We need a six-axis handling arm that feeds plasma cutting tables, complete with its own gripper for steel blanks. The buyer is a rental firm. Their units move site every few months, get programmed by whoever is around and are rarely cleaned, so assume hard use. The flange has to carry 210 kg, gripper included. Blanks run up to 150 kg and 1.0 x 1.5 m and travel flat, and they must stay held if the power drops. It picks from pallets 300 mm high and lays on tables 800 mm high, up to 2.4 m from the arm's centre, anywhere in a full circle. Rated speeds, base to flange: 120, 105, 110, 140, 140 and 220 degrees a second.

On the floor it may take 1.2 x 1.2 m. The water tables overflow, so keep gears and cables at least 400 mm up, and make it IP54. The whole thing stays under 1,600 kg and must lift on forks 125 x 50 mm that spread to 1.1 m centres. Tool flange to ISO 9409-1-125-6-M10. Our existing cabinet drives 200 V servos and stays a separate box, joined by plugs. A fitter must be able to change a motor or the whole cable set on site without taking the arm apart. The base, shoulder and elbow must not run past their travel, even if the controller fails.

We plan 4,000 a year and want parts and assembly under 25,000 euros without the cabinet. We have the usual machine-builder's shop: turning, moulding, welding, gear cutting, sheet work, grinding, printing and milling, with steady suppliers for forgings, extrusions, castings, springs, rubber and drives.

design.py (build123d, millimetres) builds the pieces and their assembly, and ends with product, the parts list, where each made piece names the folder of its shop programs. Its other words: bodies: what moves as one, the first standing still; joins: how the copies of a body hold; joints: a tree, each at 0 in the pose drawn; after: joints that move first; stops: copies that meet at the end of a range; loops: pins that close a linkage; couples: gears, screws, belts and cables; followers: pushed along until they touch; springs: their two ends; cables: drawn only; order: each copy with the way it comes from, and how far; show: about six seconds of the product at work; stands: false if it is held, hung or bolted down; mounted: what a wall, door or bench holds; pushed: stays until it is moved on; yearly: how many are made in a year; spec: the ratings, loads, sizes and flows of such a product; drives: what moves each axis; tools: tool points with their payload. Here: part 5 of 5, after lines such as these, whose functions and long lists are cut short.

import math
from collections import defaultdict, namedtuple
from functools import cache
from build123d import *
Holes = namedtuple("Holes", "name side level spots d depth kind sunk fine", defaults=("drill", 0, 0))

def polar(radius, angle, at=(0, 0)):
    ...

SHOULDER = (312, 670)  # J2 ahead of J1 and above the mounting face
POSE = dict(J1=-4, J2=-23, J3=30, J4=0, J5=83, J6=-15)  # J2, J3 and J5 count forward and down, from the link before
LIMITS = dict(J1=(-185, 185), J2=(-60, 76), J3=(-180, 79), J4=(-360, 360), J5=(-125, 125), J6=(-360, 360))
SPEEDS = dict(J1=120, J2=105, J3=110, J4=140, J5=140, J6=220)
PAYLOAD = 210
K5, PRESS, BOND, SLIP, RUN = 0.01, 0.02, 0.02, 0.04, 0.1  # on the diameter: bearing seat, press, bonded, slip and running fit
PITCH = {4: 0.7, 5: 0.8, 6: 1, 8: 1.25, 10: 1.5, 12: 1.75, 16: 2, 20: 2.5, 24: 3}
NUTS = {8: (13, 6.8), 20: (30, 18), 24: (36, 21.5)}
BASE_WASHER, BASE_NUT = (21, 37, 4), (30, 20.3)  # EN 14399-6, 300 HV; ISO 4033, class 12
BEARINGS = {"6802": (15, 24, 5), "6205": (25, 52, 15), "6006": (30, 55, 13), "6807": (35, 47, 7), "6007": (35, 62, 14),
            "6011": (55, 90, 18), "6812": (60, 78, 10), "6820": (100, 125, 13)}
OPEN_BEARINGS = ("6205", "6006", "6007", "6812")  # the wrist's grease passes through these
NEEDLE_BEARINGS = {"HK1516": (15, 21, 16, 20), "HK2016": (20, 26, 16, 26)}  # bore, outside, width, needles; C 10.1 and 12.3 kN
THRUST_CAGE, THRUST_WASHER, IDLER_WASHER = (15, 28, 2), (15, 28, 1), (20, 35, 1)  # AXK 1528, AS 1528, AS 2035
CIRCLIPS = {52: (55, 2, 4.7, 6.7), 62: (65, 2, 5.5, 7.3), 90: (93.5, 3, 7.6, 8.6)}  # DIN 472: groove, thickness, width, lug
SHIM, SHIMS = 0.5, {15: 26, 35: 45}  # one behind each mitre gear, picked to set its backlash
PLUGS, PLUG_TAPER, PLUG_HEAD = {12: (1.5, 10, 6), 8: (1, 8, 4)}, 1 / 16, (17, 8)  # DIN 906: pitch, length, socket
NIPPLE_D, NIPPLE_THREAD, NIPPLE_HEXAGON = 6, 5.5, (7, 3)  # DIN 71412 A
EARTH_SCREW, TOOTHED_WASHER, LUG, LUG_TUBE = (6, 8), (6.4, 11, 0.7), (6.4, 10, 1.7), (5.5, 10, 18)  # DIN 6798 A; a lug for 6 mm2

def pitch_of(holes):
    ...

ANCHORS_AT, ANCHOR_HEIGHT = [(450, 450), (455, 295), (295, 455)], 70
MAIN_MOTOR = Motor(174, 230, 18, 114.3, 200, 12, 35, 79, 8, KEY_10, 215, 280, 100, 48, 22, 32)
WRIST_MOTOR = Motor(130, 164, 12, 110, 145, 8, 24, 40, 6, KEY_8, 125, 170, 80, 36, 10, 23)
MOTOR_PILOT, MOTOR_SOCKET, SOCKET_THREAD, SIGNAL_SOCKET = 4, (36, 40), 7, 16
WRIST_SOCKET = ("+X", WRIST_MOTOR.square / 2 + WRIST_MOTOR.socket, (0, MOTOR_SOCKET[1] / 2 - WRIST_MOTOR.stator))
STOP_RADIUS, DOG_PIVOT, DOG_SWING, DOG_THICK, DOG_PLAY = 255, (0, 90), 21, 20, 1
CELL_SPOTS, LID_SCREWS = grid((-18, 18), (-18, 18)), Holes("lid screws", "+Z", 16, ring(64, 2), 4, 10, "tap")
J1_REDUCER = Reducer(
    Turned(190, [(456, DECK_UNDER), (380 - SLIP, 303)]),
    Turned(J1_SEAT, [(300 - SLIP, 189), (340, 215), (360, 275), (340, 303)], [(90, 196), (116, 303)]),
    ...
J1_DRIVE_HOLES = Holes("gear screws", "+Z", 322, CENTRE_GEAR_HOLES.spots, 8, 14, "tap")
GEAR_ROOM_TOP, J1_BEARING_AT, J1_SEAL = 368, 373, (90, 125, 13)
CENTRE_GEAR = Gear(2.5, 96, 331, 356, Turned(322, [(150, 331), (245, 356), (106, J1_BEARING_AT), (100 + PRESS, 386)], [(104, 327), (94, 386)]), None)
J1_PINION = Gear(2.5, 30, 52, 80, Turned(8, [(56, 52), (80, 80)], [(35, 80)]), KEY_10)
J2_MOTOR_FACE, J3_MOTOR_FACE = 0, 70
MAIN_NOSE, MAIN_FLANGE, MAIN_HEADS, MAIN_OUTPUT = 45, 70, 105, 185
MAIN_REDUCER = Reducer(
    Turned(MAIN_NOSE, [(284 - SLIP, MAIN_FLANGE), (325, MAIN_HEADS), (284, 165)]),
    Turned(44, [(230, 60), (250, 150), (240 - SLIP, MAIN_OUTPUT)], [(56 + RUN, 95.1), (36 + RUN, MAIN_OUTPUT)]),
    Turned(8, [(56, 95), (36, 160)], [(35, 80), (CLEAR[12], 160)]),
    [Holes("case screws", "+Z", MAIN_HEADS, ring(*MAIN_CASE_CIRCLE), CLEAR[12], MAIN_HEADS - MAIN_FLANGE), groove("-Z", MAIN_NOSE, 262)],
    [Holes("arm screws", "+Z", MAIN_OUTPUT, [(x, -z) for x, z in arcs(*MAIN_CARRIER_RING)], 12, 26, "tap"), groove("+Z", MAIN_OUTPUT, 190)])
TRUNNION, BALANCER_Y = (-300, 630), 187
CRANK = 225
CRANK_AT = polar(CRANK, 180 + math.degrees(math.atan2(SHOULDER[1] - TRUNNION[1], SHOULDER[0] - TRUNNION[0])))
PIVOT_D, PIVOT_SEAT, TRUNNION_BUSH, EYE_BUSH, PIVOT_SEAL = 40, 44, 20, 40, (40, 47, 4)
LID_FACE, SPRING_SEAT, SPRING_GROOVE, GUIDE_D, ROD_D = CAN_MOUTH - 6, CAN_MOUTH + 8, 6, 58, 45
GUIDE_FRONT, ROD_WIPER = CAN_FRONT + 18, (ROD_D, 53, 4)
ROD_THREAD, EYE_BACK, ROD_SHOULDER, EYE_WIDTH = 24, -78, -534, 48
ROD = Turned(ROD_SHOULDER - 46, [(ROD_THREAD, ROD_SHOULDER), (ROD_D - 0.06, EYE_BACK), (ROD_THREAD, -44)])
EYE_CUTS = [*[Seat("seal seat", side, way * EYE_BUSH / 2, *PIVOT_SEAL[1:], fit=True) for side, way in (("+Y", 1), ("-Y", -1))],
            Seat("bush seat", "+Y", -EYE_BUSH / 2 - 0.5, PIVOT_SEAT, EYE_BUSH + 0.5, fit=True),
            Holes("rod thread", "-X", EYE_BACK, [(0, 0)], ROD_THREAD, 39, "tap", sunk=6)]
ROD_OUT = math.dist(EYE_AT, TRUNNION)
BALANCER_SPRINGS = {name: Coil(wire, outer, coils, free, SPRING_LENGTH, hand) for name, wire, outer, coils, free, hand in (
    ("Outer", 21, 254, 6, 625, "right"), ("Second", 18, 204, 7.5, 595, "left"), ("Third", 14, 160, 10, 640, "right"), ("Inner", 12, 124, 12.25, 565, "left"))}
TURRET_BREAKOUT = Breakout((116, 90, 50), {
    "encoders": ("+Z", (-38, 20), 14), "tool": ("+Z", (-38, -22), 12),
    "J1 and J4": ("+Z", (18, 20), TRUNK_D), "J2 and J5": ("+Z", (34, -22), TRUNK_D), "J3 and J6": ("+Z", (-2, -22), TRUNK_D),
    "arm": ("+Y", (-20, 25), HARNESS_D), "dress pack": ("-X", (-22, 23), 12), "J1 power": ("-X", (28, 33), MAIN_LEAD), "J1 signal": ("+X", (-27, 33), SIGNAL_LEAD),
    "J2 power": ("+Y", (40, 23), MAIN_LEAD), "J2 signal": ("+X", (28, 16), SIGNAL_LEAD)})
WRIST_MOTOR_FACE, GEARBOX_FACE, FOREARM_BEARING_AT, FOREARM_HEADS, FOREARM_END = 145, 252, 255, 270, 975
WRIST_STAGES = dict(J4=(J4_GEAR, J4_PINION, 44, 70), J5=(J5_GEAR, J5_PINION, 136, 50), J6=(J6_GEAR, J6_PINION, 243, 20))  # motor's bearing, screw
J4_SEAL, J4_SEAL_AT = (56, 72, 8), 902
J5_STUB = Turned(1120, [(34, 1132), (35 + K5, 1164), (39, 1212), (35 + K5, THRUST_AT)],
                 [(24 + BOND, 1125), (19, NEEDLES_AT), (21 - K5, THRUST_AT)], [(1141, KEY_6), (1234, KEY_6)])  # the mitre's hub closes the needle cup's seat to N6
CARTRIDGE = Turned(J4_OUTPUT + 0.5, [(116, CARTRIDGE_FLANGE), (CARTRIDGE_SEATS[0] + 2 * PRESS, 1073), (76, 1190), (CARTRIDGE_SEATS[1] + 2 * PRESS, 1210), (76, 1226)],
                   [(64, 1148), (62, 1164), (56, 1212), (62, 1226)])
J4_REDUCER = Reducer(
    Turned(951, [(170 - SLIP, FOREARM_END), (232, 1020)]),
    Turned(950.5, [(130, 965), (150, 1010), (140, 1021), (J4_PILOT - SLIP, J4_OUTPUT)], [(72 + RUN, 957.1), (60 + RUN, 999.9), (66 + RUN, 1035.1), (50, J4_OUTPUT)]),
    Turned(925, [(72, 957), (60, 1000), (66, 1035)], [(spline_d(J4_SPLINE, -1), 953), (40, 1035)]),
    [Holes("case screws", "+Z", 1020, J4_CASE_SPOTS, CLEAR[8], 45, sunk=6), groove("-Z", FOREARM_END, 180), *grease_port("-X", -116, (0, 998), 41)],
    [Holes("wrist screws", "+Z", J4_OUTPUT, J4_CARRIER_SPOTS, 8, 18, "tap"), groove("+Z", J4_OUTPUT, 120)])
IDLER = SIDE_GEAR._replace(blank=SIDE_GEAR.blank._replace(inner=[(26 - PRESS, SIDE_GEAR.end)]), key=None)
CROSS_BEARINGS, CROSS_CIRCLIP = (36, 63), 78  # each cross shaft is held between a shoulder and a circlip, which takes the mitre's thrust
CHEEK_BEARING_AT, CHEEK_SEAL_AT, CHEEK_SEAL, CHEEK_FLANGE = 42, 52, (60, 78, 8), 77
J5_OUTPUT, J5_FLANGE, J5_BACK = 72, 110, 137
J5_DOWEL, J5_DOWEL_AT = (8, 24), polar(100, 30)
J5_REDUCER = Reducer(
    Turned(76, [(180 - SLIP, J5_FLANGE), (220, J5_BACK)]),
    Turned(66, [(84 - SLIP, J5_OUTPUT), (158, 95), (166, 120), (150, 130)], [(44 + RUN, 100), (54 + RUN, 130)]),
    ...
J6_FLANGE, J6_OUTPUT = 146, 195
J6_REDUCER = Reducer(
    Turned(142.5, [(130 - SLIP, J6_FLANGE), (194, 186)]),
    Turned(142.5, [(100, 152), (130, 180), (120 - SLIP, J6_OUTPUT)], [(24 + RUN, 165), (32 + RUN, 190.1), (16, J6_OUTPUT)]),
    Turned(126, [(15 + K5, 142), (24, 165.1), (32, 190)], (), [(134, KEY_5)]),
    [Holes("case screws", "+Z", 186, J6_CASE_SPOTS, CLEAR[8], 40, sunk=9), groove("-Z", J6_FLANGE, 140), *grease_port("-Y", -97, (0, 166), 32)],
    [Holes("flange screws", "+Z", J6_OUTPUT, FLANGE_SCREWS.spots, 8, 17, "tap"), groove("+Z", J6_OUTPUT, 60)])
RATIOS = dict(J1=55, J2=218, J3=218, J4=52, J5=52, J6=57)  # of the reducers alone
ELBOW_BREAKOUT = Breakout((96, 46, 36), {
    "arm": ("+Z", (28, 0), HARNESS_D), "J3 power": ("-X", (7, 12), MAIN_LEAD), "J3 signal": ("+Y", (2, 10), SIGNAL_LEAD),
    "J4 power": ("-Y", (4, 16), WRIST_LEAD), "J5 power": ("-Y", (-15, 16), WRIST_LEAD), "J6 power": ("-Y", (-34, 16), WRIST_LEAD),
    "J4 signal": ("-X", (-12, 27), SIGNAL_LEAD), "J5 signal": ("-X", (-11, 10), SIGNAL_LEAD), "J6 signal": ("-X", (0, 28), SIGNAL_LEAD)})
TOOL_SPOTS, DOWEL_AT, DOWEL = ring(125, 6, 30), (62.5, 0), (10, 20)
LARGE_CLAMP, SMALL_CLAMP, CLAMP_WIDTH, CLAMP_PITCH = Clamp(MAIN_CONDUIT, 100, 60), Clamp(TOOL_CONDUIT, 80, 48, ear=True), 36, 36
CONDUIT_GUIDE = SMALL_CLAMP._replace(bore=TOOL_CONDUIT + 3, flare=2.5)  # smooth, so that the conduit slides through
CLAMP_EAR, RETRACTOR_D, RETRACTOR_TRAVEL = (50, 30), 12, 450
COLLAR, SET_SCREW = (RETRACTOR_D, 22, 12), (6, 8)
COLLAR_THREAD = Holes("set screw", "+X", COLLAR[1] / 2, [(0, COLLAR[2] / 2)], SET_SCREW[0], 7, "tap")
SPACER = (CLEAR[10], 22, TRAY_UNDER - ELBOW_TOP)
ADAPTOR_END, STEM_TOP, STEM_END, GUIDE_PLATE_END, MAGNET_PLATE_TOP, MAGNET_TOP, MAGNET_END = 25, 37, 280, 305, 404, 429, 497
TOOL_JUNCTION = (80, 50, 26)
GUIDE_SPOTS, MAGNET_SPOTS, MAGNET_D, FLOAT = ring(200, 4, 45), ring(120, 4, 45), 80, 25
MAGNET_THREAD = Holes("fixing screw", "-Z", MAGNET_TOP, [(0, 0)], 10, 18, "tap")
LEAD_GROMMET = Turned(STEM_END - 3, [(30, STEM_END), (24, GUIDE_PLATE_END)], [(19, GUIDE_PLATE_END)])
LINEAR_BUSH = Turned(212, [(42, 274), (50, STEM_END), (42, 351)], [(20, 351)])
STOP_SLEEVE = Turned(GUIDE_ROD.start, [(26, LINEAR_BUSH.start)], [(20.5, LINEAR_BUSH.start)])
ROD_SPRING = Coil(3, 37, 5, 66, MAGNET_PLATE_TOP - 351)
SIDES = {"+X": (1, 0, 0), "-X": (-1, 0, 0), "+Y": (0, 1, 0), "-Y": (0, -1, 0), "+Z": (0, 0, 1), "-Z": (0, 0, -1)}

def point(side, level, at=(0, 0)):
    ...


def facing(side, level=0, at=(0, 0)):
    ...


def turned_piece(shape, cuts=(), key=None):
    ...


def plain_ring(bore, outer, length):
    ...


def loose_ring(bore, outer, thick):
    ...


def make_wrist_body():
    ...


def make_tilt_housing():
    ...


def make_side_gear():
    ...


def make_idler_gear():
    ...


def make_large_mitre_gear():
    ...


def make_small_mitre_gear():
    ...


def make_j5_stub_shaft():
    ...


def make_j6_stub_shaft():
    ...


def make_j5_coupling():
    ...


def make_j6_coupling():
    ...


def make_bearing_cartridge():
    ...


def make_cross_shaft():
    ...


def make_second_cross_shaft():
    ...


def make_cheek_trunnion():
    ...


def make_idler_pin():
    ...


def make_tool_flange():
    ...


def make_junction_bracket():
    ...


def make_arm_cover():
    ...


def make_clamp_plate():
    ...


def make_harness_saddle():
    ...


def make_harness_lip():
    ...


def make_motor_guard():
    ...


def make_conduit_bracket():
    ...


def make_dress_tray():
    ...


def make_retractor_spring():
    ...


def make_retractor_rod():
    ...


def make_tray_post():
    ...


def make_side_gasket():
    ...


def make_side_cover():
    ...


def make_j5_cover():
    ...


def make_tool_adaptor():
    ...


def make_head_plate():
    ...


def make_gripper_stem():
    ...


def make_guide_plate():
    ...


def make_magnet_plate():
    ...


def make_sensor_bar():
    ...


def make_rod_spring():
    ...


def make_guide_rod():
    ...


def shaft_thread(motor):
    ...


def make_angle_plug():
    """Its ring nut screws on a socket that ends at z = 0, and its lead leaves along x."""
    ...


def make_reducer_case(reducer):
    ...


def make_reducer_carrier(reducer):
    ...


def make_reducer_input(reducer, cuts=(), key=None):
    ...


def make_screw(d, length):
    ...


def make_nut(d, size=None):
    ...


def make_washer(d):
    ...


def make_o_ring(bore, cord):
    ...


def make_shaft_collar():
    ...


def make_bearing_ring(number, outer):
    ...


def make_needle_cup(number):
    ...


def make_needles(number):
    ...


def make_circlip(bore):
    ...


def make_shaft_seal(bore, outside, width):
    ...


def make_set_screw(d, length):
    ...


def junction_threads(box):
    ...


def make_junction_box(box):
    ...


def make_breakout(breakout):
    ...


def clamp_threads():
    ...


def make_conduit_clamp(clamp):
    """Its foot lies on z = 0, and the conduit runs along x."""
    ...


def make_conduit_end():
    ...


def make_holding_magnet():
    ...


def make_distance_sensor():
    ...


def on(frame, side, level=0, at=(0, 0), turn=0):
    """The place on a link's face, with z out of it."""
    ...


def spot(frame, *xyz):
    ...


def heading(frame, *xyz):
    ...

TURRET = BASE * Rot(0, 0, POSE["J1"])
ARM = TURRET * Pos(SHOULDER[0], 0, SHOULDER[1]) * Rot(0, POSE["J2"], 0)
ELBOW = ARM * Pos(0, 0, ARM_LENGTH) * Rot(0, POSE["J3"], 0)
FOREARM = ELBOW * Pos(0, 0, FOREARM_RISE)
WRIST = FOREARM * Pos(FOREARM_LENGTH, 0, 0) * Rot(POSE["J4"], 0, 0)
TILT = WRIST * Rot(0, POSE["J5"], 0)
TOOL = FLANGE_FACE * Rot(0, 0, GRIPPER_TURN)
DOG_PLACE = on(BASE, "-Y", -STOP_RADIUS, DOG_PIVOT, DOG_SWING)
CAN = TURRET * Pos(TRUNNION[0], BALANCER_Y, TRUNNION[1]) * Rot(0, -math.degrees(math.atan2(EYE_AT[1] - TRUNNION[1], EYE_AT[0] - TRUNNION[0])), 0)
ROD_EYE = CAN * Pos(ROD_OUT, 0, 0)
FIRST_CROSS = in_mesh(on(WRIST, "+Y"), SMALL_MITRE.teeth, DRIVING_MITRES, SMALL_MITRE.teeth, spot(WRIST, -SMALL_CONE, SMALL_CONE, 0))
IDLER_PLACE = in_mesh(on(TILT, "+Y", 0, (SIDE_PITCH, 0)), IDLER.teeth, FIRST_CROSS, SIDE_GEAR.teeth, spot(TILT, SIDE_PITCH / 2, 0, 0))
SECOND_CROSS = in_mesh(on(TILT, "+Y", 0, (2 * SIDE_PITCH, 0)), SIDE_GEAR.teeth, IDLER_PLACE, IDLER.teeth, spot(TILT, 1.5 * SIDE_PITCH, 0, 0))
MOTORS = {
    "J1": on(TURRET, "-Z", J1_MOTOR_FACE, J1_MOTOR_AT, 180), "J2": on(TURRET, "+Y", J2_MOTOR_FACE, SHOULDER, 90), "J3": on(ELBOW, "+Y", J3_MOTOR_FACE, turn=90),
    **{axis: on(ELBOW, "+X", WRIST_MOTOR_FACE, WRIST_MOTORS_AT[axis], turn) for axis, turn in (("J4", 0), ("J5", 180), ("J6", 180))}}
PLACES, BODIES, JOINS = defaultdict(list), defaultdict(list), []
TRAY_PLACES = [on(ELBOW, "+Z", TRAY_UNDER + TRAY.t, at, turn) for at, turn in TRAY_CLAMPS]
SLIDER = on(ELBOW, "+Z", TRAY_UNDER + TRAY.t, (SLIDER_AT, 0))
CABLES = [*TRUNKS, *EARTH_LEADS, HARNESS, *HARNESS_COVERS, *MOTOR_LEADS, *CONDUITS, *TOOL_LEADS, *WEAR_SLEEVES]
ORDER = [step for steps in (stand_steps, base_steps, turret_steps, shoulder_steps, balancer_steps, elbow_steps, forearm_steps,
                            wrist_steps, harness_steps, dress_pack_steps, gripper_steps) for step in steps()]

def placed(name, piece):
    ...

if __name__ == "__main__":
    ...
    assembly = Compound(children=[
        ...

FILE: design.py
        *placed("J5 stub shaft", make_j5_stub_shaft()),  # J5 stub shaft
        *placed("Bearing 6007 inner ring", make_bearing_ring("6007", outer=False)),  # Bearing 6007 inner ring
        *placed("Bearing 6007 outer ring", make_bearing_ring("6007", outer=True)),  # Bearing 6007 outer ring
        *placed("Bearing cartridge", make_bearing_cartridge()),  # Bearing cartridge
        *placed("J6 stub shaft", make_j6_stub_shaft()),  # J6 stub shaft
        *placed("Bearing HK1516 cup", make_needle_cup("HK1516")),  # Bearing HK1516 cup
        *placed("Bearing HK1516 needles", make_needles("HK1516")),  # Bearing HK1516 needles
        *placed("Thrust washer", loose_ring(*THRUST_WASHER)),  # Thrust washer
        *placed("Thrust cage", loose_ring(*THRUST_CAGE)),  # Thrust cage
        *placed("Shim 15", loose_ring(15, SHIMS[15], SHIM)),  # Shim 15
        *placed("Shim 35", loose_ring(35, SHIMS[35], SHIM)),  # Shim 35
        *placed("J6 coupling", make_j6_coupling()),  # J6 coupling
        *placed("J5 coupling", make_j5_coupling()),  # J5 coupling
        *placed("Large mitre gear", make_large_mitre_gear()),  # Large mitre gear
        *placed("Small mitre gear", make_small_mitre_gear()),  # Small mitre gear
        *placed("J5 reducer case", make_reducer_case(J5_REDUCER)),  # J5 reducer case
        *placed("J5 reducer carrier", make_reducer_carrier(J5_REDUCER)),  # J5 reducer carrier
        *placed("J5 reducer input", make_reducer_input(J5_REDUCER)),  # J5 reducer input
        *placed("Wrist body", make_wrist_body()),  # Wrist body
        *placed("Bearing 6812 inner ring", make_bearing_ring("6812", outer=False)),  # Bearing 6812 inner ring
        *placed("Bearing 6812 outer ring", make_bearing_ring("6812", outer=True)),  # Bearing 6812 outer ring
        *placed("J5 seal", make_shaft_seal(*CHEEK_SEAL)),  # J5 seal
        *placed("Tilt housing", make_tilt_housing()),  # Tilt housing
        *placed("Screw M8x35", make_screw(8, 35)),  # Screw M8x35
        *placed("J5 dowel", plain_ring(0, J5_DOWEL[0] + K5, J5_DOWEL[1])),  # J5 dowel
        *placed("O-ring 170x3", make_o_ring(170, 3)),  # O-ring 170x3
        *placed("J5 cover", make_j5_cover()),  # J5 cover
        *placed("Cheek trunnion", make_cheek_trunnion()),  # Cheek trunnion
        *placed("Screw M5x12", make_screw(5, 12)),  # Screw M5x12
        *placed("Circlip 52", make_circlip(52)),  # Circlip 52
        *placed("Cross shaft", make_cross_shaft()),  # Cross shaft
        *placed("Bearing 6205 inner ring", make_bearing_ring("6205", outer=False)),  # Bearing 6205 inner ring
        *placed("Bearing 6205 outer ring", make_bearing_ring("6205", outer=True)),  # Bearing 6205 outer ring
        *placed("Side gear", make_side_gear()),  # Side gear
        *placed("Second cross shaft", make_second_cross_shaft()),  # Second cross shaft
        *placed("Bearing 6006 inner ring", make_bearing_ring("6006", outer=False)),  # Bearing 6006 inner ring
        *placed("Bearing 6006 outer ring", make_bearing_ring("6006", outer=True)),  # Bearing 6006 outer ring
        *placed("Circlip 62", make_circlip(62)),  # Circlip 62
        *placed("Idler pin", make_idler_pin()),  # Idler pin
        *placed("Idler gear", make_idler_gear()),  # Idler gear
        *placed("Bearing HK2016 cup", make_needle_cup("HK2016")),  # Bearing HK2016 cup
        *placed("Bearing HK2016 needles", make_needles("HK2016")),  # Bearing HK2016 needles
        *placed("Idler washer", loose_ring(*IDLER_WASHER)),  # Idler washer
        *placed("Side gasket", make_side_gasket()),  # Side gasket
        *placed("Side cover", make_side_cover()),  # Side cover
        *placed("J6 reducer case", make_reducer_case(J6_REDUCER)),  # J6 reducer case
        *placed("J6 reducer carrier", make_reducer_carrier(J6_REDUCER)),  # J6 reducer carrier
        *placed("J6 reducer input", make_reducer_input(J6_REDUCER)),  # J6 reducer input
        *placed("O-ring 140x3", make_o_ring(140, 3)),  # O-ring 140x3
        *placed("O-ring 60x3", make_o_ring(60, 3)),  # O-ring 60x3
        *placed("Tool flange", make_tool_flange()),  # Tool flange
        *placed("Screw M8x25", make_screw(8, 25)),  # Screw M8x25
        *placed("Junction bracket", make_junction_bracket()),  # Junction bracket
        *placed("Turret breakout", make_breakout(TURRET_BREAKOUT)),  # Turret breakout
        *placed("Screw M8x16", make_screw(8, 16)),  # Screw M8x16
        *placed("Spacer", plain_ring(*SPACER)),  # Spacer
        *placed("Clamp plate", make_clamp_plate()),  # Clamp plate
        *placed("Arm cover", make_arm_cover()),  # Arm cover
        *placed("Screw M8x12", make_screw(8, 12)),  # Screw M8x12
        *placed("Motor guard", make_motor_guard()),  # Motor guard
        *placed("Elbow breakout", make_breakout(ELBOW_BREAKOUT)),  # Elbow breakout
        *placed("Angle plug", make_angle_plug()),  # Angle plug
        *placed("Harness saddle", make_harness_saddle()),  # Harness saddle
        *placed("Harness lip", make_harness_lip()),  # Harness lip
        *placed("Screw M6x8", make_screw(6, 8)),  # Screw M6x8
        *placed("Conduit bracket", make_conduit_bracket()),  # Conduit bracket
        *placed("Large conduit clamp", make_conduit_clamp(LARGE_CLAMP)),  # Large conduit clamp
        *placed("Tray post", make_tray_post()),  # Tray post
        *placed("Screw M10x16", make_screw(10, 16)),  # Screw M10x16
        *placed("Dress tray", make_dress_tray()),  # Dress tray
        *placed("Conduit guide", make_conduit_clamp(CONDUIT_GUIDE)),  # Conduit guide
        *placed("Small conduit clamp", make_conduit_clamp(SMALL_CLAMP)),  # Small conduit clamp
        *placed("Screw M10x45", make_screw(10, 45)),  # Screw M10x45
        *placed("Nut M8", make_nut(8)),  # Nut M8
        *placed("Shaft collar", make_shaft_collar()),  # Shaft collar
        *placed("Retractor spring", make_retractor_spring()),  # Retractor spring
        *placed("Retractor rod", make_retractor_rod()),  # Retractor rod
        *placed("Set screw", make_set_screw(*SET_SCREW)),  # Set screw
        *placed("Conduit end", make_conduit_end()),  # Conduit end
        *placed("Guide plate", make_guide_plate()),  # Guide plate
        *placed("Linear bush", turned_piece(LINEAR_BUSH)),  # Linear bush
        *placed("Lead grommet", turned_piece(LEAD_GROMMET)),  # Lead grommet
        *placed("Gripper stem", make_gripper_stem()),  # Gripper stem
        *placed("Sensor bar", make_sensor_bar()),  # Sensor bar
        *placed("Distance sensor", make_distance_sensor()),  # Distance sensor
        *placed("Screw M5x40", make_screw(5, 40)),  # Screw M5x40
        *placed("Guide rod", make_guide_rod()),  # Guide rod
        *placed("Stop sleeve", turned_piece(STOP_SLEEVE)),  # Stop sleeve
        *placed("Washer M10", make_washer(10)),  # Washer M10
        *placed("Screw M10x20", make_screw(10, 20)),  # Screw M10x20
        *placed("Rod spring", make_rod_spring()),  # Rod spring
        *placed("Magnet plate", make_magnet_plate()),  # Magnet plate
        *placed("Screw M10x30", make_screw(10, 30)),  # Screw M10x30
        *placed("Holding magnet", make_holding_magnet()),  # Holding magnet
        *placed("Screw M10x40", make_screw(10, 40)),  # Screw M10x40
        *placed("Head plate", make_head_plate()),  # Head plate
        *placed("Tool junction box", make_junction_box(TOOL_JUNCTION)),  # Tool junction box
        *placed("Dowel", plain_ring(0, *DOWEL)),  # Dowel
        *placed("Tool adaptor", make_tool_adaptor()),  # Tool adaptor
    ])


# ================================================================ the product
YELLOW, BASE_GREY, STAND_GREY, BLACK = "#f0cf0c paint", "#55524f paint", "#4e545b paint", "#1d1d1f paint"
IRON, MILD, SHEET_STEEL, ALLOY = "ductile iron", "mild steel S235", "steel DC01", "aluminium 6061-T6"
GEAR_STEEL, SHAFT_STEEL = "case-hardening steel 16MnCr5", "alloy steel 42CrMo4"
MADE = [
    (MILD, STAND_GREY, ["Stand leg", "Stand rail", "Stand foot", "Stand pad", "Stand gusset"]),
    (IRON, BASE_GREY, ["Base"]),
    (IRON, YELLOW, ["Turret", "Lower arm", "Elbow housing", "Wrist body", "Balancer can", "Balancer lid"]),
    ("aluminium A356", YELLOW, ["Forearm", "Tilt housing"]),  # the foundry treats them to T6
    (GEAR_STEEL, "ground steel", ["Centre gear", "J1 pinion", "J4 pinion", "J5 pinion", "J6 pinion", "J4 gear", "J5 gear", "J6 gear",
                                  "Side gear", "Idler gear", "Idler pin", "J6 stub shaft", "Large mitre gear", "Small mitre gear"]),
    (SHAFT_STEEL, "bright steel", ["J4 shaft", "J5 shaft", "J6 shaft", "J5 stub shaft", "J5 coupling", "J6 coupling",
                                   "Cross shaft", "Second cross shaft", "Cheek trunnion", "Trunnion pin", "Crank pin", "Balancer rod"]),
    ("steel C45", "blackened steel", ["Cable pipe", "Bearing cartridge", "Tool flange", "Rod eye", "Spring plate"]),
    (SHAFT_STEEL, "blackened steel", ["Stop dog", "Stop pin", "J1 pinion cap", "Long pinion cap", "J6 pinion cap"]),
    ("steel C45", "ground steel", ["Guide rod"]),
    ("hardened shaft steel", "bright steel", ["Retractor rod"]),
    ("spring steel", "blackened steel", ["Retractor spring"]),
    ("phosphor bronze", "bronze", ["Guide bush"]),
    ("spring steel", "#3d6f8e paint", ["Outer spring", "Second spring", "Third spring", "Inner spring", "Rod spring"]),
    (SHEET_STEEL, YELLOW, ["Balancer cap", "Arm cover", "Harness saddle", "Harness lip"]),
    (MILD, BASE_GREY, ["Connector panel"]),
    (SHEET_STEEL, BASE_GREY, ["Bottom cover"]),
    (MILD, YELLOW, ["Clamp plate", "Fork spacer", "Junction bracket", "Motor guard"]),
    (MILD, BLACK, ["Fork pocket", "Conduit bracket", "Dress tray", "Sensor bar"]),
    (MILD, "zinc steel", ["Tray post"]),
    ("rubber NBR", "black rubber", ["Stop pad", "Side gasket", "Panel gasket", "Bottom gasket"]),
    (ALLOY, YELLOW, ["Side cover", "J5 cover", "Pipe cap"]),
    (ALLOY, "aluminium", ["Tool adaptor", "Head plate", "Guide plate", "Magnet plate"]),
    ("aluminium 6063-T6", "aluminium", ["Gripper stem"])]
PIECES = {name: {"folder": name.lower().replace(" ", "_"), "material": material, "finish": finish} for material, finish, names in MADE for name in names}


def threads(*cuts):
    return [{"male": False, "d": cut.d, "pitch": pitch_of(cut), "from": list(point(cut.side, cut.level, at)),
             "to": list(point(cut.side, cut.level, at) - Vector(SIDES[cut.side]) * cut.depth)} for cut in cuts if isinstance(cut, Holes) and cut.kind == "tap" for at in cut.spots]


def stud_thread(d, start, end):
    return {"male": True, "d": d, "pitch": PITCH[d], "from": [0, 0, start], "to": [0, 0, end]}


def bought(name, material, finish, grams, *cuts):
    return {"bought": name, "material": material, "finish": finish, "grams": grams, **({"threads": threads(*cuts)} if threads(*cuts) else {})}


for size, motor, name, grams in (
        ("Main", MAIN_MOTOR, "AC servo motor 200 V 5.5 kW, 30 N m, 4000 rpm, with 90 V brake of 50 N m and absolute encoder", (16500, 6500, 5500, 300, 200)),
        ("Wrist", WRIST_MOTOR, "AC servo motor 200 V 2.7 kW, 12 N m, 4000 rpm, with 90 V brake of 18 N m and absolute encoder", (6600, 2600, 2200, 250, 150))):
    PIECES[f"{size} motor stator"] = bought(name, "steel", BLACK, grams[0])
    PIECES[f"{size} motor rotor"] = bought(name, "steel", "bright steel", grams[1], shaft_thread(motor))
    PIECES[f"{size} motor brake"] = bought(name, "steel", "#2b2b2d paint", grams[2])
    PIECES[f"{size} motor encoder"] = bought(name, "aluminium", "green plastic", grams[3])
    PIECES[f"{size} motor encoder cap"] = bought(name, "PBT-GF30", "#c8261f plastic", grams[4])
for size, unit, name, grams in (
        ("J1", J1_REDUCER, f"hollow cycloidal reducer with main bearings and seals, {RATIOS['J1']} to 1, 4900 N m", (62000, 56000, 4000)),
        ("Main", MAIN_REDUCER, f"cycloidal reducer with main bearings and seals, {RATIOS['J2']} to 1, 5000 N m", (21000, 35000, 1400)),
        ("J4", J4_REDUCER, f"hollow cycloidal reducer with main bearings and seals, {RATIOS['J4']} to 1, 1400 N m", (8500, 9000, 1300)),
        ("J5", J5_REDUCER, f"flat cycloidal reducer with main bearings and seals, {RATIOS['J5']} to 1, 1400 N m", (5200, 8300, 1200)),
        ("J6", J6_REDUCER, f"flat cycloidal reducer with main bearings and seals, {RATIOS['J6']} to 1, 800 N m", (5400, 3900, 250))):
    PIECES[f"{size} reducer case"] = bought(name, "alloy steel", "blackened steel", grams[0], *unit.case_holes)
    PIECES[f"{size} reducer carrier"] = bought(name, "alloy steel", "grey steel", grams[1], *unit.carrier_holes)
    PIECES[f"{size} reducer input"] = bought(name, "alloy steel", "bright steel", grams[2])
for number, (bore, outside, width) in BEARINGS.items():
    name = f"deep groove ball bearing {number}{'' if number in OPEN_BEARINGS else '-2RS'} C3, {bore} x {outside} x {width}"
    for part, share in (("inner", 0.35), ("outer", 0.65)):
        PIECES[f"Bearing {number} {part} ring"] = bought(name, "bearing steel", "ground steel", round(share * 0.0042 * (outside ** 2 - bore ** 2) * width, 1))
for (number, size), weights in zip(NEEDLE_BEARINGS.items(), ((8.25, 6.75), (10.45, 8.55))):
    for part, grams in zip(("cup", "needles"), weights):
        PIECES[f"Bearing {number} {part}"] = bought("needle roller bearing, drawn cup with open ends, {} x {} x {}".format(*size), "bearing steel", "bright steel", grams)
for piece, size, grams in (("Shaft seal", J1_SEAL, 150), ("J4 seal", J4_SEAL, 28), ("J5 seal", CHEEK_SEAL, 35)):
    PIECES[piece] = bought("rotary shaft seal {} x {} x {}, type A, nbr".format(*size), "rubber", "black rubber", grams)
for bore, grams in ((52, 8.8), (62, 11.2), (90, 33)):
    PIECES[f"Circlip {bore}"] = bought(f"bore circlip DIN 472 {bore} x {CIRCLIPS[bore][1]}", "spring steel", "blackened steel", grams) | {"flexible": True}
for bore, grams in ((15, 1.4), (35, 2.5)):
    PIECES[f"Shim {bore}"] = bought(f"shim ring {bore} x {SHIMS[bore]} x {SHIM}, from a set in steps of 0.02", "spring steel", "bright steel", grams)
PIECES |= {name: {"bought": name.replace("Screw", "ISO4762"), "finish": "blackened steel"} for name in PLACES if name.startswith("Screw")}
PIECES |= {name: {"bought": f"ORING {name.split()[1]}", "material": "rubber NBR"} for name in PLACES if name.startswith("O-ring")}
PIECES |= {f"Nut M{d}": {"bought": f"ISO4032 M{d}"} for d in NUTS}
PIECES |= {
    "Washer M20": {"bought": "ISO7089 M20"},
    "Hard washer M20": bought("hardened washer EN 14399-6 M20, 21 x 37 x 4, 300 HV", "steel", "blackened steel", 23),
    "High nut M20": bought("high hexagon nut ISO 4033 M20, class 12", "alloy steel", "blackened steel", 73, Holes("thread", "-Z", 0, [(0, 0)], 20, BASE_NUT[1], "tap")),
    "Hard washer M12": {"bought": "ISO7089 M12", "finish": "blackened steel"},
    "Dog pin": {"bought": "ISO2338 20x70"},
    "Washer M10": bought("large washer ISO 7093 M10", "steel", "zinc steel", 12),
    "Key 5x14": bought("parallel key DIN6885 A 5 x 5 x 14, 42CrMo4 tempered", SHAFT_STEEL, "bright steel", 2.5),
    "Key 6x14": bought("parallel key DIN6885 A 6 x 6 x 14, 42CrMo4 tempered", SHAFT_STEEL, "bright steel", 3.6),
    "Earth screw": {"bought": "ISO4762 M{}x{}".format(*EARTH_SCREW)},
    "Toothed washer": bought("serrated lock washer DIN 6798 A 6.4", "spring steel", "zinc steel", 0.4),
    "Earth lug": bought("bare ring terminal 6 mm2, M6", "copper, tinned", "tin", 2.1),
    "J5 dowel": bought("hardened dowel pin 8 m6 x 24, steel, ISO 8734", "bearing steel", "ground steel", 9.4),
    "Dowel": {"bought": "ISO2338 10x20"},
    "Grease nipple": bought("grease nipple M6, DIN 71412 A, straight", "steel", "zinc steel", 3.1) | {"threads": [stud_thread(NIPPLE_D, -NIPPLE_THREAD, 0)]},
    "Pivot seal": bought("sealing ring G {} x {} x {}, nbr".format(*PIVOT_SEAL), "rubber", "black rubber", 3),
    "Rod wiper": bought("metal-cased rod wiper seal {} x {} x {}, nbr".format(*ROD_WIPER), "rubber", "black rubber", 6),
    "Anchor stud": bought("bonded floor anchor M20, its end above the floor", "steel", "zinc steel", 170) | {"threads": [stud_thread(20, ANCHOR_HEIGHT, 0)]},
    "Thrust cage": bought("needle thrust bearing AXK 1528, 15 x 28 x 2", "bearing steel", "bright steel", 4),
    "Thrust washer": bought("hardened thrust washer AS 1528, 15 x 28 x 1", "bearing steel", "ground steel", 3.4),
    "Idler washer": bought("hardened thrust washer AS 2035, 20 x 35 x 1", "bearing steel", "ground steel", 5),
    "Eye bush": bought("wrapped bronze bush with grease holes, ISO 3547, 40 x 44 x 40", "phosphor bronze", "bronze", 86),
    "Trunnion bush": bought("wrapped bronze bush with grease holes, ISO 3547, 40 x 44 x 20", "phosphor bronze", "bronze", 43),
    "Spacer": bought("spacer sleeve 11 x 22 x 26", "steel", "zinc steel", 58),
    "Pipe grommet": bought("split sealing grommet for five cables, IP54, for a 78 mm bore", "rubber", "black rubber", 65),
    "Lead grommet": bought("push-in cable grommet with collar, for a 24 mm bore", "rubber", "black rubber", 7),
    "Stop sleeve": bought("spacer sleeve 20.5 x 26 x 28", "steel", "zinc steel", 44),
    "Shaft collar": bought("shaft collar DIN 705 A 12", "steel", "zinc steel", 24, COLLAR_THREAD),
    "Set screw": {"bought": "ISO4026 M6x8", "finish": "blackened steel"},
    "Linear bush": bought("linear ball bush 20 x 42 x 139, housed, with collar", "steel", "chrome", 950),
    "Base connector": bought("heavy duty keyed rear-mounting panel connector for encoders or tool, 72 poles 250 V 10 A, IP65 with flange seal", "aluminium", "grey paint", 280),
    "Power connector": bought("heavy duty keyed rear-mounting panel connector for two motors, 690 V 100 A on 6 poles, with earth and 6 brake poles, IP65 with flange seal",
                              "aluminium", "grey paint", 420),
    "Angle plug": bought("keyed angle plug for motor and brake, 630 V 40 A", "zinc", "black plastic", 110),
    "Battery box": bought("panel battery box with lid for 4 D cells, 6 V, IP65 with flange and lid seals", "ABS", "black plastic", 160, LID_SCREWS),
    "Battery lid": bought("panel battery box with lid for 4 D cells, 6 V, IP65 with flange and lid seals", "ABS", "black plastic", 50),
    "Backup cell": bought("alkaline cell D, 1.5 V", "steel", "#b8862f paint", 140),

    "Turret breakout": bought("potted breakout of the cable harness, without contacts, 116 x 90", "PA6-GF30 V0", "black plastic", 550, junction_threads(TURRET_BREAKOUT.box)),
    "Elbow breakout": bought("potted breakout of the cable harness, without contacts, 96 x 46", "PA6-GF30 V0", "black plastic", 200, junction_threads(ELBOW_BREAKOUT.box)),
    "Tool junction box": bought("sensor and actuator box with M12 sockets, 24 V 8 A", "PA6-GF30 V0", "black plastic", 130, junction_threads(TOOL_JUNCTION)),
    "Large conduit clamp": bought("gripping holder for 72 mm corrugated conduit, with brass inserts", "PA6-GF30", "black plastic", 210, clamp_threads()),
    "Small conduit clamp": bought("gripping holder for 52 mm corrugated conduit, with brass inserts", "PA6-GF30", "black plastic", 160, clamp_threads()),
    "Conduit guide": bought("sliding guide for 52 mm corrugated conduit, with brass inserts", "PA6-GF30", "black plastic", 150, clamp_threads()),
    "Conduit end": bought("tapered end piece for 52 mm corrugated conduit, snapped into its last rib, bore 24.5", "PA6", "black plastic", 42),
    "Holding magnet": bought("electro-permanent holding magnet 80 x 68, 24 V 20 W, 1800 N", "steel", "#e8960f paint", 2300, MAGNET_THREAD),
    "Distance sensor": bought("laser distance sensor 24 V 2 W", "ABS", "black plastic", 150)}
for piece, d, name, grams in (("Grease plug", 12, "taper screw plug DIN906 M12x1.5, steel, hexagon socket 6", 6.9),
                              ("Small grease plug", 8, "taper screw plug DIN906 M8x1, steel, hexagon socket 4", 2.5),
                              ("Hexagon plug", 12, "taper screw plug M12x1.5, steel, hexagon head 17", 24)):
    PIECES[piece] = bought(name, MILD, "blackened steel", grams) | {"threads": [stud_thread(d, 0, -PLUGS[d][1]) | {"pitch": PLUGS[d][0], "taper": "1:16"}]}
PIECES["J1 reducer input"]["threads"] = threads(J1_DRIVE_HOLES)
for piece, male, face in (("Wrist motor stator", True, facing(*WRIST_SOCKET)), ("Angle plug", False, facing("-Z", -SOCKET_THREAD))):
    PIECES[piece]["threads"] = [{"male": male, "d": WRIST_MOTOR.plug, "pitch": 1, "from": list(face.origin), "to": list(face.offset(-SOCKET_THREAD).origin)}]
PIECES["Rod eye"]["threads"] = threads(*EYE_CUTS)
PIECES["Balancer rod"]["threads"] = [stud_thread(ROD_THREAD, ROD.start, ROD_SHOULDER), stud_thread(ROD_THREAD, ROD.outer[-1][1], EYE_BACK)]


def hinge(name, fixed, moves, place):
    joint = {"name": name, "type": "hinge", "on": fixed, "moves": moves, "at": spot(place, 0, 0, 0), "axis": heading(place, 0, 0, 1)}
    return joint | ({"range": [end - POSE[name] for end in LIMITS[name]]} if name in LIMITS else {})


def couple(follows, drive, ratio, follower, driver):
    return {"follows": follows, "drive": drive, "ratio": ratio, "between": [follower, driver], **({"unit": True} if "reducer" in driver else {})}


def drive(axis, motor, rated, peak, **more):
    size, number = motor
    return {"joint": axis, "by": [f"{size} motor stator-{number}", f"{size} motor rotor-{number}"], "rated": rated, "peak": peak, "speed": SPEEDS[axis], "brake": True, **more}


def rod_travel(j2):
    return math.dist(polar(CRANK, math.degrees(math.atan2(CRANK_AT[1], CRANK_AT[0])) - j2, SHOULDER), TRUNNION) - ROD_OUT


product = {
    "name": "FANUC R-2000iC/210F handling robot on its stand, with magnet gripper",
    "yearly": 4000,
    "pieces": PIECES,
    "bodies": dict(BODIES),
    # All screws are class 12.9, set with thread locker; plugs and the flanges of forearm and trunnion get anaerobic sealant
    "joins": JOINS,
    "joints": [
        # J1 to J6 have the controller's ranges; J1 to J3 have hard stops just beyond them
        hinge("J1", "base", "turret", on(TURRET, "+Z", 245)),
        hinge("J2", "turret", "lower arm", on(ARM, "+Y", J2_MOTOR_FACE + MAIN_HEADS)),
        # The controller also keeps J2 + J3 from -180 to 132, so J3 folds right back only with J2 upright or forward
        hinge("J3", "lower arm", "forearm", on(ELBOW, "+Y", J3_MOTOR_FACE + MAIN_HEADS)) | {"after": {"J2": -POSE["J2"]}},
        # J4 and J6 each make their whole turns. The controller keeps J4 + J6 within 400 either way, so the tool conduit never takes both at once
        hinge("J4", "forearm", "wrist", on(FOREARM, "+X", FOREARM_END)),
        hinge("J5", "wrist", "tilt", on(WRIST, "+Y")),
        hinge("J6", "tilt", "flange", on(TILT, "+X", J6_OUTPUT)),
        hinge("stop dog", "base", "stop dog", DOG_PLACE) | {"range": [-2 * DOG_SWING, 0]},
        hinge("J1 input", "turret", "J1 input", on(TURRET, "+Z", J1_BEARING_AT)),
        *[hinge(f"{axis} rotor", "turret" if axis in ("J1", "J2") else "forearm", f"{axis} rotor", place) for axis, place in MOTORS.items()],
        hinge("J4 shaft", "forearm", "J4 shaft", on(FOREARM, "+X", FOREARM_BEARING_AT)),
        hinge("J5 shaft", "forearm", "J5 shaft", on(FOREARM, "+X", CARTRIDGE.inner[2][1])),
        hinge("J6 shaft", "forearm", "J6 shaft", on(FOREARM, "+X", J5_STUB.inner[1][1])),
        hinge("J5 input", "wrist", "J5 input", on(WRIST, "+Y", -J5_FLANGE)),
        hinge("first cross shaft", "tilt", "first cross shaft", on(FIRST_CROSS, "+Z", CROSS_BEARINGS[1])),
        hinge("idler", "tilt", "idler", on(IDLER_PLACE, "+Z", IDLER.start)),
        hinge("second cross shaft", "tilt", "second cross shaft", on(SECOND_CROSS, "+Z", CROSS_BEARINGS[1])),
        hinge("J6 input", "tilt", "J6 input", on(TILT, "+X", J6_FLANGE)),
        hinge("balancer swing", "turret", "balancer", on(CAN, "+Y")) | {"range": [-36, 10]},
        {"name": "balancer stroke", "type": "slide", "on": "balancer", "moves": "balancer rod", "at": spot(CAN, SPRING_SEAT, 0, 0), "axis": heading(CAN, 1, 0, 0),
         "range": [rod_travel(0) - 1, rod_travel(LIMITS["J2"][1]) + 1]},
        {"name": "float", "type": "slide", "on": "flange", "moves": "magnet carrier", "at": spot(TOOL, *GUIDE_SPOTS[0], STEM_END), "axis": heading(TOOL, 0, 0, -1), "range": [0, FLOAT]},
        {"name": "retractor", "type": "slide", "on": "forearm", "moves": "slider", "at": spot(SLIDER, 0, *CLAMP_EAR), "axis": heading(SLIDER, 1, 0, 0), "range": [0, RETRACTOR_TRAVEL]}],
    "stops": [{"joint": "float", "at": 0, "between": ["Stop sleeve-1", "Linear bush-1"]}, {"joint": "float", "at": FLOAT, "between": ["Guide rod-1", "Linear bush-1"]},
              {"joint": "retractor", "at": 0, "between": ["Small conduit clamp-1", "Conduit guide-2"]},
              {"joint": "retractor", "at": RETRACTOR_TRAVEL, "between": ["Small conduit clamp-1", "Shaft collar-1"]},
              *[{"joint": "stop dog", "at": end, "between": ["Stop dog-1", "Base-1"]} for end in (-2 * DOG_SWING, 0)]],
    "followers": [{"joint": "stop dog", "between": ["Stop dog-1", "Stop pin-1"], "pushed": True}],
    "loops": [{"between": ["balancer rod", "lower arm"], "at": spot(ROD_EYE, 0, 0, 0), "axis": heading(ROD_EYE, 0, 1, 0)}],
    "couples": [
        couple("J1 input", "J1", RATIOS["J1"], "J1 reducer input-1", "J1 reducer carrier-1"),
        couple("J1 rotor", "J1 input", CENTRE_GEAR.teeth / J1_PINION.teeth, "J1 pinion-1", "Centre gear-1"),
        couple("J2 rotor", "J2", RATIOS["J2"], "Main reducer input-1", "Main reducer carrier-1"),
        couple("J3 rotor", "J3", -RATIOS["J3"], "Main reducer input-2", "Main reducer carrier-2"),
        couple("J4 shaft", "J4", RATIOS["J4"], "J4 reducer input-1", "J4 reducer carrier-1"),
        couple("J5 input", "J5", RATIOS["J5"], "J5 reducer input-1", "J5 reducer case-1"),
        couple("J5 shaft", "J5 input", -1, "Large mitre gear-1", "Large mitre gear-2"),
        couple("J6 input", "J6", RATIOS["J6"], "J6 reducer input-1", "J6 reducer carrier-1"),
        couple("second cross shaft", "J6 input", -1, "Small mitre gear-3", "Small mitre gear-4"),
        couple("idler", "second cross shaft", -1, "Idler gear-1", "Side gear-2"),
        couple("first cross shaft", "idler", -1, "Side gear-1", "Idler gear-1"),
        couple("J6 shaft", "first cross shaft", 1, "Small mitre gear-1", "Small mitre gear-2"),
        *[couple(f"{axis} rotor", f"{axis} shaft", -gear.teeth / pinion.teeth, f"{axis} pinion-1", f"{axis} gear-1") for axis, (gear, pinion, _, _) in WRIST_STAGES.items()]],
    # Rated stays within the reducer's rating, and within the motor's 30 or 12 N m through the gearing at 85 %.
    # With 210 kg on the flange the balancer leaves 4200 to 4950 N m on J2 over its range, with the forearm level.
    "drives": [drive("J1", ("Main", 1), 4400, 11000), drive("J2", ("Main", 2), 5000, 12500), drive("J3", ("Main", 3), 5000, 12500),
               drive("J4", ("Wrist", 1), 1400, 3400), drive("J5", ("Wrist", 2), 1400, 3400, **{"with": "J4"}), drive("J6", ("Wrist", 3), 780, 1900, **{"with": "J5"})],
    "tools": [{"on": "Tool flange-1", "at": spot(TOOL, 0, 0, 0), "payload_kg": PAYLOAD}],
    "springs": [
        *[{"copy": f"{name} spring-1", "from": ["balancer", spot(CAN, SPRING_SEAT, 0, 0)], "to": ["balancer rod", spot(ROD_EYE, ROD_SHOULDER, 0, 0)]} for name in BALANCER_SPRINGS],
        *[{"copy": f"Rod spring-{k + 1}", "from": ["flange", spot(TOOL, *at, MAGNET_PLATE_TOP - ROD_SPRING.fitted)], "to": ["magnet carrier", spot(TOOL, *at, MAGNET_PLATE_TOP)]}
          for k, at in enumerate(GUIDE_SPOTS)],
        {"copy": "Retractor spring-1", "from": ["forearm", spot(TRAY_PLACES[0], -CLAMP_WIDTH / 2, 0, SMALL_CLAMP.foot)], "to": ["slider", spot(SLIDER, CLAMP_WIDTH / 2, 0, SMALL_CLAMP.foot)]}],
    # The controller cabinet is left out. It holds the main board, the six-axis amplifier, the breaker, each rail's fuse,
    # the stop buttons and the two-channel stop chain, whose contactors cut the motor and brake rails; the brakes close by their springs.
    # Earth (6 mm2, d 5), one lug to a screw: each power connector to the panel, the panel to the base, the base to the stand.
    #   The fourth core of each motor's lead earths that motor, and through its bare flange the turret or the elbow.
    # Rails: motors 200 V three-phase PWM from the amplifier, J1 to J3 30 A (80 A peak), J4 to J6 13 A (40 A peak);
    #   brakes 90 V DC 0.4 A each from the amplifier's brake output; encoders 5 V 0.3 A each from the amplifier,
    #   kept alive by 6 V from the four cells; tool 24 V 4 A from the cabinet's power unit.
    # Base connectors to the turret's breakout, through the hollow J1: encoders (d 14), tool (d 12), and three power trunks (d 22),
    #   each with a 100 A connector of its own, for one main and one wrist motor and their brakes.
    # Cores bear 90 C: bundled as six circuits, 6 mm2 carries 31 A and 2.5 mm2 18 A.
    # J1, J2: amplifier axes 1 and 2, turret breakout, power and brake lead 4 x 6 + 2 x 0.75 mm2 (d 16), encoder lead (d 7).
    # J3 to J6: amplifier axes 3 to 6, arm harness, elbow breakout, leads as above; J4 to J6 have 4 x 2.5 mm2 (d 12).
    # Magnets (a 24 V output each, 0.85 A) and distance sensor (an input): turret breakout, both conduits, tool box, a lead each (d 5).
    "cables": CABLES,
    "order": ORDER,
    "show": [{"move": {"J2": 68, "J3": -23, "J5": -45}, "seconds": 1.3}, {"move": {"float": 20}, "seconds": 0.3},
             {"move": {"J2": 20, "J3": -25, "J5": 5, "float": 0}, "seconds": 1},
             {"move": {"J1": 60, "J4": 35, "J5": -20, "J6": 45}, "seconds": 1},
             {"move": {"J1": 110, "J2": 50, "J3": -22, "J4": 0, "J5": -28, "J6": 90}, "seconds": 1.2},
             {"move": {"J1": 0, "J2": 0, "J3": 0, "J5": 0, "J6": 0}, "seconds": 1.6}],
    # The anchors are bonded into the floor through the feet's holes; only their ends above the floor are drawn
    "stands": False,
    "mounted": [f"{piece}-{k}" for piece in ("Stand foot", "Anchor stud") for k in range(1, len(PLACES[piece]) + 1)],
    # 1090 kg of robot; stand 225, fork pockets 25, dress pack 15 and gripper 30 kg are estimates
    "spec": {"grams": 1385000, "volts": 200, "ip": 54, "mates": [["Tool flange-1", "PCD 125"]]},
}
